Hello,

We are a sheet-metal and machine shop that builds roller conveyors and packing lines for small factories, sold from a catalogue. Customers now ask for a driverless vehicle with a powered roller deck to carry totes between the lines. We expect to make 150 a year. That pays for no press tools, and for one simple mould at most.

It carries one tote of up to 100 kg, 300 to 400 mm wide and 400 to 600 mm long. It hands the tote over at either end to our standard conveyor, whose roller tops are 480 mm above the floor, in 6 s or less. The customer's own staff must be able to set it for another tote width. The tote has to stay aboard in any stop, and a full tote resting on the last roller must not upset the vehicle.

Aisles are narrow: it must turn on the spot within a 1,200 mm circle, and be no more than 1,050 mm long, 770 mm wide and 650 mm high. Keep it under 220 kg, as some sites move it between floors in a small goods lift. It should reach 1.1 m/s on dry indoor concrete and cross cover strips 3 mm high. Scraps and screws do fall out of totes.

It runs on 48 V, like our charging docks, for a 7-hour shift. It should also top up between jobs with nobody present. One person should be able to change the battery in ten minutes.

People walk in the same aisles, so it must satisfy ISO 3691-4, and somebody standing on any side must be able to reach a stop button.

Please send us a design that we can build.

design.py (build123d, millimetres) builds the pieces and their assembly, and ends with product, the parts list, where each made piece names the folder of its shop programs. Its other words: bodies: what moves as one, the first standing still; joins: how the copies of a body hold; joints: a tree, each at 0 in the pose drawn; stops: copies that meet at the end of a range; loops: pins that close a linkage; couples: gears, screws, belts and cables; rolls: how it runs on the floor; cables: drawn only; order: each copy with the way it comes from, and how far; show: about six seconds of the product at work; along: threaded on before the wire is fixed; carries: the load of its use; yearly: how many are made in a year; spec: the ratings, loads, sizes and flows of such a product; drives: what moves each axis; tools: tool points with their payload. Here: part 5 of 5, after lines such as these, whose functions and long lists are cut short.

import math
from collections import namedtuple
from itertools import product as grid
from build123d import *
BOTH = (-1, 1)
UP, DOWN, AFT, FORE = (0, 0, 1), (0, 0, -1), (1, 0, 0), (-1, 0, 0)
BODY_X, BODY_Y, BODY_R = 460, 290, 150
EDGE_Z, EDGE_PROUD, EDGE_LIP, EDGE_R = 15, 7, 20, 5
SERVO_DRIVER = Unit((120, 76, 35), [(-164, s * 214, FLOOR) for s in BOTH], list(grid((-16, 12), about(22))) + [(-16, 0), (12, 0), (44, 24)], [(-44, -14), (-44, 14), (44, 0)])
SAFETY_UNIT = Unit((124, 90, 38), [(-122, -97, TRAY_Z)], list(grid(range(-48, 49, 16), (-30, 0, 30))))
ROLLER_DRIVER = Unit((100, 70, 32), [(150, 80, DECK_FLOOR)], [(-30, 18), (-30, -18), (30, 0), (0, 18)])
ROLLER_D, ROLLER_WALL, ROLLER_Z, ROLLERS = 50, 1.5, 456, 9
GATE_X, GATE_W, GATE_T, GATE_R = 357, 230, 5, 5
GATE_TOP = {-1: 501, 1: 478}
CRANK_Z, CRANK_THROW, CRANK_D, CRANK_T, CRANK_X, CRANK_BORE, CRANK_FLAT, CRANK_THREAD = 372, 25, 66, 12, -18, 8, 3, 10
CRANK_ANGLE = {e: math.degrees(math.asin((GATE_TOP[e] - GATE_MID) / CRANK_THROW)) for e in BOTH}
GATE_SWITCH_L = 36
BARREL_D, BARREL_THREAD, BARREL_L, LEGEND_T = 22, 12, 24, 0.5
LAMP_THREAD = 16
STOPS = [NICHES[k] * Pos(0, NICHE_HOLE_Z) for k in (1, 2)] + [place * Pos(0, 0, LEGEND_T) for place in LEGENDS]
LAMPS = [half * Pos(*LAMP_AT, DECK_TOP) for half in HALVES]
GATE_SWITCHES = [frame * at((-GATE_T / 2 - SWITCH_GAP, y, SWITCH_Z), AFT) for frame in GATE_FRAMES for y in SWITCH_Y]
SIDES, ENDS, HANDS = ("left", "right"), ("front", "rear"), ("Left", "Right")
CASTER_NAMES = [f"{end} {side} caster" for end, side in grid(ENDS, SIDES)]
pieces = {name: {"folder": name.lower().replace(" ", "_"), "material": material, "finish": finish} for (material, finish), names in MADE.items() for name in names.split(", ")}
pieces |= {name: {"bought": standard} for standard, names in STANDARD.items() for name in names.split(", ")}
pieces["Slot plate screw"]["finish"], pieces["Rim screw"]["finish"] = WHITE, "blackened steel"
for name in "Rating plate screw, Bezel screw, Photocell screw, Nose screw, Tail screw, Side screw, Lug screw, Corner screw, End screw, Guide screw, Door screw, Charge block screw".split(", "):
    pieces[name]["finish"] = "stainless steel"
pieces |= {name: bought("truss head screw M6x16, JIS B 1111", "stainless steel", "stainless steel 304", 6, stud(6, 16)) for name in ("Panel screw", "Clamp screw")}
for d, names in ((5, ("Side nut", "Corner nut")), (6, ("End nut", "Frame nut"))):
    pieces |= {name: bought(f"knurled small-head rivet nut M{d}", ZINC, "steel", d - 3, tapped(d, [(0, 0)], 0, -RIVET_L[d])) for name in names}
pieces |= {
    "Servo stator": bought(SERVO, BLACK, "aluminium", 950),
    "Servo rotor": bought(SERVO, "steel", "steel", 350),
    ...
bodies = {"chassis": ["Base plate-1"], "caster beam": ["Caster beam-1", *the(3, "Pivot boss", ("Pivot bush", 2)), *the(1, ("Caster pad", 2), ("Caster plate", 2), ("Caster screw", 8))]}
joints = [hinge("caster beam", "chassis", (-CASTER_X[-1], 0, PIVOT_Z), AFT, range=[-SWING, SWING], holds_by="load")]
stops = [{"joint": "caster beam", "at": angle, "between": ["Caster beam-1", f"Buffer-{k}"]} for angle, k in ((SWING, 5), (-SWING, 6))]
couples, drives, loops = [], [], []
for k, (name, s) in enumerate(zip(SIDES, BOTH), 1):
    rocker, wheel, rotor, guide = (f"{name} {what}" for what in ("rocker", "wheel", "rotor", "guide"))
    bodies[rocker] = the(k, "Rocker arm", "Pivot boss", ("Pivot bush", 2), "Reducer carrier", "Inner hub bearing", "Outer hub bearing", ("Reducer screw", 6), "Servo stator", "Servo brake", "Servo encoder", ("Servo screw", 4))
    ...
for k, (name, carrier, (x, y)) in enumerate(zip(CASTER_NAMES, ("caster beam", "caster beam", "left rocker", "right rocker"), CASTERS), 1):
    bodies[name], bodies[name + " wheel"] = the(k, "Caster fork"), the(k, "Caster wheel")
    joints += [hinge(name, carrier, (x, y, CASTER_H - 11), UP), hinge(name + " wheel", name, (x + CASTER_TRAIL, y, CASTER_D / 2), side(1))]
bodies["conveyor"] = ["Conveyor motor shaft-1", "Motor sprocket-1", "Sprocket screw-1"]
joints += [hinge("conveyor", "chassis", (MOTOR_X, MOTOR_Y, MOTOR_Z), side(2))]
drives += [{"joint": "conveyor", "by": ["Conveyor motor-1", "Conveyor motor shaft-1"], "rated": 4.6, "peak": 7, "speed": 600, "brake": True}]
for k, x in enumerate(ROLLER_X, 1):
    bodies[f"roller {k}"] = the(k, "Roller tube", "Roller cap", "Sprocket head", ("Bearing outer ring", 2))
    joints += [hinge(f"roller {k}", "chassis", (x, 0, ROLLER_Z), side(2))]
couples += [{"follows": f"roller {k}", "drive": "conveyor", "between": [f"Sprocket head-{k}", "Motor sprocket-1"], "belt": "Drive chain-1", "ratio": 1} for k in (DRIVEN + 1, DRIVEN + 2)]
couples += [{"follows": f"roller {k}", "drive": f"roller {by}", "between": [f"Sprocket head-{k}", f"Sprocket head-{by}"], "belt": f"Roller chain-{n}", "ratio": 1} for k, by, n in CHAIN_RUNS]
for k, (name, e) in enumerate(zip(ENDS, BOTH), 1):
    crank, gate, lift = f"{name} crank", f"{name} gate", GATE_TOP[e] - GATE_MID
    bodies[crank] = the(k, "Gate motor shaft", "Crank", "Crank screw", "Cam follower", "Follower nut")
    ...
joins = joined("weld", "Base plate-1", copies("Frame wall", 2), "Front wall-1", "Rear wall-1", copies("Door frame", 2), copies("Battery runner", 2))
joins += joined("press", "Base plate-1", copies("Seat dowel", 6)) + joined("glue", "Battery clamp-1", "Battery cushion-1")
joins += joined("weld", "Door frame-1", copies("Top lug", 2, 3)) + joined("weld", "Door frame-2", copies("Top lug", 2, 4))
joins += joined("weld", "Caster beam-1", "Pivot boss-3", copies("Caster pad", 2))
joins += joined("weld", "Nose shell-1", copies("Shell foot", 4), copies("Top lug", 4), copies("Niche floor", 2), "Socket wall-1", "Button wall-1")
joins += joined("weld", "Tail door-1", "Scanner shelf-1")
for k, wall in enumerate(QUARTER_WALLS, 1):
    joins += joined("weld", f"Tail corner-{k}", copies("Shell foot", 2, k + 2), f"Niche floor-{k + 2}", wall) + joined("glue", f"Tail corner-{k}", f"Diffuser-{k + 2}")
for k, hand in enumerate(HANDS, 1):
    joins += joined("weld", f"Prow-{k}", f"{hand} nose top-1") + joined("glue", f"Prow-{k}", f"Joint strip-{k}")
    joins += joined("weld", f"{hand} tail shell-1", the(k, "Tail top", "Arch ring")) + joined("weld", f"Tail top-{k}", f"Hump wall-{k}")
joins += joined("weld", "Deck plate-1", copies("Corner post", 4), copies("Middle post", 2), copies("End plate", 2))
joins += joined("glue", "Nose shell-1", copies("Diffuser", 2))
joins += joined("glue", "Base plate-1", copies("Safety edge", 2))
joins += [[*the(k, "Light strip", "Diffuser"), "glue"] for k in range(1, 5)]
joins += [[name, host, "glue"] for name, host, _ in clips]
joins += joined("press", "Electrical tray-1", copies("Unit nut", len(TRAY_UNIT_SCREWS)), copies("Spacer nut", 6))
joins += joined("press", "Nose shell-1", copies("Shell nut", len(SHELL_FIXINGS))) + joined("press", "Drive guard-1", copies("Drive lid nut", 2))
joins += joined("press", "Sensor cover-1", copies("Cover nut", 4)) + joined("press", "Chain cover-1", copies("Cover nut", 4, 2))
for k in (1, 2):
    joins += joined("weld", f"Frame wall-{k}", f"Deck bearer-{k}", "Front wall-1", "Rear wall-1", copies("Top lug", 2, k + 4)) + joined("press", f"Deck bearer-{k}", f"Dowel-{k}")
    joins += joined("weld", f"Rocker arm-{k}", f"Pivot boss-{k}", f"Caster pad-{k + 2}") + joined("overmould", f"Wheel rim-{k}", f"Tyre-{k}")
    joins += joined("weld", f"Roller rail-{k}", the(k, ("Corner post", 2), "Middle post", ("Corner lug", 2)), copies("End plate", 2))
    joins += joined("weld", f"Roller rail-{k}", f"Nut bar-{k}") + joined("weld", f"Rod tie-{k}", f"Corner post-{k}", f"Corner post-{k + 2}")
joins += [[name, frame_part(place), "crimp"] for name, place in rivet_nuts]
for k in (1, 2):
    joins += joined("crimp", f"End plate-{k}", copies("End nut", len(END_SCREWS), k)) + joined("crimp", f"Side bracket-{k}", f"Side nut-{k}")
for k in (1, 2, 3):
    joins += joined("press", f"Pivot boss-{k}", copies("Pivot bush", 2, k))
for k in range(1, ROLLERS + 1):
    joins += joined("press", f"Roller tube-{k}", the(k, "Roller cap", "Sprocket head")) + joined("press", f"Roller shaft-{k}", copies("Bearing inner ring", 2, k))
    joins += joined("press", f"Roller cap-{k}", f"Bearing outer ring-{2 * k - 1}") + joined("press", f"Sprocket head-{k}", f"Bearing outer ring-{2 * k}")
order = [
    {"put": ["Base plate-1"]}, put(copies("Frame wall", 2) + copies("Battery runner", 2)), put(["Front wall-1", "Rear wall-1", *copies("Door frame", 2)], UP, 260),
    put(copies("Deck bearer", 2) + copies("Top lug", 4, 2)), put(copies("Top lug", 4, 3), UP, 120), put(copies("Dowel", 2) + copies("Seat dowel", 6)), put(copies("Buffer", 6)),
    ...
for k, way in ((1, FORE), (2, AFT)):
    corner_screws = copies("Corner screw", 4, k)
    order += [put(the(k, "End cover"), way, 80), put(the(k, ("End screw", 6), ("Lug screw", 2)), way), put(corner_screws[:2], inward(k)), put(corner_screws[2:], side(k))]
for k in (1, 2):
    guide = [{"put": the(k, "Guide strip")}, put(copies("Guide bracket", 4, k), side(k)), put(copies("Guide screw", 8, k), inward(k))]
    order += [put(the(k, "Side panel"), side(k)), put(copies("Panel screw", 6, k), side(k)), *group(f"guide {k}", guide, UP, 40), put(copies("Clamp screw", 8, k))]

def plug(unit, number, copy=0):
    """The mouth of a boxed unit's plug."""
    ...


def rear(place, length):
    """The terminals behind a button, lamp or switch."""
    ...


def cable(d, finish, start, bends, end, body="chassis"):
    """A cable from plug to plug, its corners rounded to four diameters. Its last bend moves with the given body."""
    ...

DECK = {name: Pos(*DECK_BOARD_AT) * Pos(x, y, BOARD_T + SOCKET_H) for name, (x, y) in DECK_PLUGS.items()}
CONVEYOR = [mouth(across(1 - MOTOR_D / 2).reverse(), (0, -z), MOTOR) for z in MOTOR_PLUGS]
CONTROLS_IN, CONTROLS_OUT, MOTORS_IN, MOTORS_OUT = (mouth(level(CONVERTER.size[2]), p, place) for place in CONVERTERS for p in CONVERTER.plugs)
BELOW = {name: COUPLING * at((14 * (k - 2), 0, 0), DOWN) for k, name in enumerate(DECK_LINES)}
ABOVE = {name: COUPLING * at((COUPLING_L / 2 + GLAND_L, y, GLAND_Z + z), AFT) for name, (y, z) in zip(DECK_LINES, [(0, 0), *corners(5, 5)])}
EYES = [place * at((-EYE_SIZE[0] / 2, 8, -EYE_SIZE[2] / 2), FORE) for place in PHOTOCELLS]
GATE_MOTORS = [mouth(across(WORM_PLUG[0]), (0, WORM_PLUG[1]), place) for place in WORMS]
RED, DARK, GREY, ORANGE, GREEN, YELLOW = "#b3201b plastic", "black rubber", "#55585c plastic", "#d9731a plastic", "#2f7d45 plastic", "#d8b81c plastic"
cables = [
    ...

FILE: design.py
    cable(3, YELLOW, plug(SAFETY_UNIT, 1), [(-170, -97, 240), (-222, -97, 240), (-222, -97, 32), (-186, -97, 32), (-186, 132, 32), (-186, 132, 96), (-180, 214, 96)], plug(SERVO_DRIVER, 4, 1)),  # right quick stop and torque-off
    cable(4, GREEN, plug(SAFETY_UNIT, 6), [(-138, -127, 245), (-138, -166, 240), (-180, -166, 240), (-180, -166, 124), (-152, -214, 124)], plug(SERVO_DRIVER, 5)),  # left speed
    cable(4, GREEN, plug(SAFETY_UNIT, 7), [(-138, -97, 254), (-216, -104, 254), (-216, -104, 36), (-174, -104, 36), (-174, 132, 36), (-174, 132, 100), (-152, 214, 100)], plug(SERVO_DRIVER, 5, 1)),  # right speed
    # Deck
    cable(7, DARK, MOTORS_OUT, [(-60, 224, 182), (37, 224, 182), (37, 176, 182)], BELOW["motors"]),  # 2 x 1.5 mm2
    cable(7, DARK, ABOVE["motors"], [(226, 176, 352), (226, 176, 300), (226, -6, 300), (226, -6, 346), (88, -48, 346)], DECK["supply"]),
    cable(4, DARK, ABOVE["controls"], [(232, 171, 347), (232, 171, 300), (232, -12, 300), (232, -12, 338), (88, -68, 338)], DECK["controls"]),
    cable(4, DARK, ABOVE["bus"], [(236, 171, 357), (236, 171, 300), (236, 0, 300), (242, -2, 330), (225, -28, 330)], DECK["bus"]),
    cable(4, DARK, ABOVE["left stop"], [(250, 181, 347), (250, 181, 300), (424, 181, 300), (424, -288, 300)], rear(STOPS[2], BARREL_L)),
    cable(4, DARK, ABOVE["right stop"], [(144, 181, 357), (144, 204, 300), (-424, 204, 300), (-424, 288, 300)], rear(STOPS[3], BARREL_L)),
    cable(5, DARK, DECK["roller supply"], [(105, -28, 336), (105, 5, 336), (105, 5, 300), (140, 34, 300), (140, 34, 356), (120, 62, 356)], plug(ROLLER_DRIVER, 1)),
    cable(3, DARK, DECK["roller signals"], [(149, -28, 324), (149, -6, 324), (149, -6, 302), (180, 38, 302), (180, 38, 348), (180, 80, 348)], plug(ROLLER_DRIVER, 2)),
    cable(6, DARK, plug(ROLLER_DRIVER, 0), [(120, 98, 396), (120, 156, 396), (120, 156, 354), (120, 116, 354)], CONVEYOR[0]),  # phases and Hall sensors
    cable(4, DARK, plug(ROLLER_DRIVER, 3), [(150, 98, 354), (150, 124, 354), (176, 124, 354), (176, 89, 354)], CONVEYOR[1]),  # conveyor's brake
    cable(4, DARK, DECK["gate 1"], [(127, -28, 330), (96, -150, 330), (96, -150, 300), (96, -204, 300), (-310, -204, 300), (-310, -204, 372)], GATE_MOTORS[0]),
    cable(4, DARK, DECK["gate 2"], [(203, -28, 330), (203, 0, 330), (203, 0, 302), (203, 32, 308), (310, 124, 308), (310, 124, 372)], GATE_MOTORS[1]),
    cable(3, DARK, DECK["switch 1"], [(88, -84, 330), (88, -152, 330), (88, -152, 300), (88, -199, 300), (-304, -199, 300), (-304, 48, 300), (-304, 48, 418)], rear(GATE_SWITCHES[0], GATE_SWITCH_L)),
    cable(3, DARK, DECK["switch 2"], [(88, -104, 324), (83, -148, 324), (83, -148, 304), (83, -199, 304), (-299, -199, 304), (-299, 70, 304), (-299, 70, 418)], rear(GATE_SWITCHES[1], GATE_SWITCH_L)),
    cable(3, DARK, DECK["switch 3"], [(203, -124, 324), (203, -148, 324), (203, -148, 300), (203, -205, 300), (304, -205, 300), (304, -48, 300), (304, -48, 418)], rear(GATE_SWITCHES[2], GATE_SWITCH_L)),
    cable(3, DARK, DECK["switch 4"], [(225, -124, 324), (225, -148, 324), (225, -148, 300), (225, -200, 300), (299, -200, 300), (299, -70, 300), (299, -70, 418)], rear(GATE_SWITCHES[3], GATE_SWITCH_L)),
    cable(3, DARK, DECK["eye 1"], [(127, -124, 324), (118, -148, 324), (118, -148, 304), (118, -273, 304), (-320, -273, 304), (-320, -263, 412), (-250, -263, 412), (-250, -243, 412), (-250, -243, 514)], EYES[0]),  # up the middle of a roller gap, clipped to the rail
    cable(3, DARK, DECK["eye 2"], [(149, -124, 324), (149, -148, 324), (149, -148, 304), (149, -278, 304), (-326, -278, 304), (-326, -269, 412), (50, -269, 412), (50, -243, 412), (50, -243, 514)], EYES[1]),
    cable(3, DARK, DECK["eye 3"], [(181, -124, 324), (181, -148, 324), (181, -148, 300), (181, -243, 300), (349, -243, 300), (349, -243, 514)], EYES[2]),
    cable(3, DARK, DECK["lamp 1"], [(105, -124, 324), (105, -148, 324), (105, -148, 300), (105, -283, 300), (-440, -283, 300), (-417, -283, 428)], rear(LAMPS[0], LAMP_THREAD)),
    cable(3, DARK, DECK["lamp 2"], [(181, -28, 324), (181, -6, 324), (181, -6, 300), (220, 30, 300), (220, 283, 300), (440, 283, 300), (417, 283, 428)], rear(LAMPS[1], LAMP_THREAD)),
]

DOWN_AT, UP_AT = ({e: angle - CRANK_ANGLE[e] for e in BOTH} for angle in (-88, 88))
product = {
    "name": "Roller-top AGV",
    "yearly": 150,
    "pieces": pieces,
    "bodies": bodies,
    "joins": joins,
    "joints": joints,
    "stops": stops,
    "loops": loops,
    "couples": couples,
    "drives": drives,
    "tools": [{"on": "Deck plate-1", "at": [0, 0, ROLLER_Z + ROLLER_D / 2], "payload_kg": 100}],
    "rolls": {"along": list(FORE), "wheels": [[f"{name} wheel", f"Tyre-{k}"] for k, name in enumerate(SIDES, 1)] + [[name + " wheel", f"Caster wheel-{k}"] for k, name in enumerate(CASTER_NAMES, 1)]},
    "cables": cables,
    "order": order,
    "carries": [{"on": [f"Roller tube-{k}" for k in range(3, 8)], "newtons": 1000}],
    "spec": {
        "size": [2 * (BODY_X + EDGE_PROUD), 647, 578],
        "grams": 185000,
        "volts": 48,
        "watts": 160,  # the mean of a shift
        "run_hours": 7,
        "work": [{"drive": f"{name} crank", "by": "motor", "out": f"{name} gate", "travel": 2 * CRANK_THROW, "newtons": 120, "rated": 4000} for name in ENDS],
        "loads": [
            {"on": "Roller tube-5", "newtons": 500, "way": list(DOWN)},
            {"on": f"Roller tube-{ROLLERS}", "newtons": 1000, "way": list(DOWN)},  # a full tote on the last roller, in a transfer
            {"on": "Gate plate-1", "newtons": 1000, "way": list(FORE), "at": [-GATE_X, 0, GATE_TOP[-1] - GATE_R]},  # a full tote runs into it
        ],
    },
    "show": [
        {"move": {"roll": 400, "front crank": DOWN_AT[-1], "rear crank": UP_AT[1]}, "seconds": 1.5},
        {"move": {"conveyor": 720}, "seconds": 1.2, "steady": True},
        {"move": {"front crank": UP_AT[-1]}, "seconds": 1},
        {"move": {"roll": 0}, "seconds": 1.3},
        {"move": {"rear crank": DOWN_AT[1]}, "seconds": 0.9},
        {"move": {"conveyor": 1440}, "seconds": 1.2, "steady": True},
    ],
}
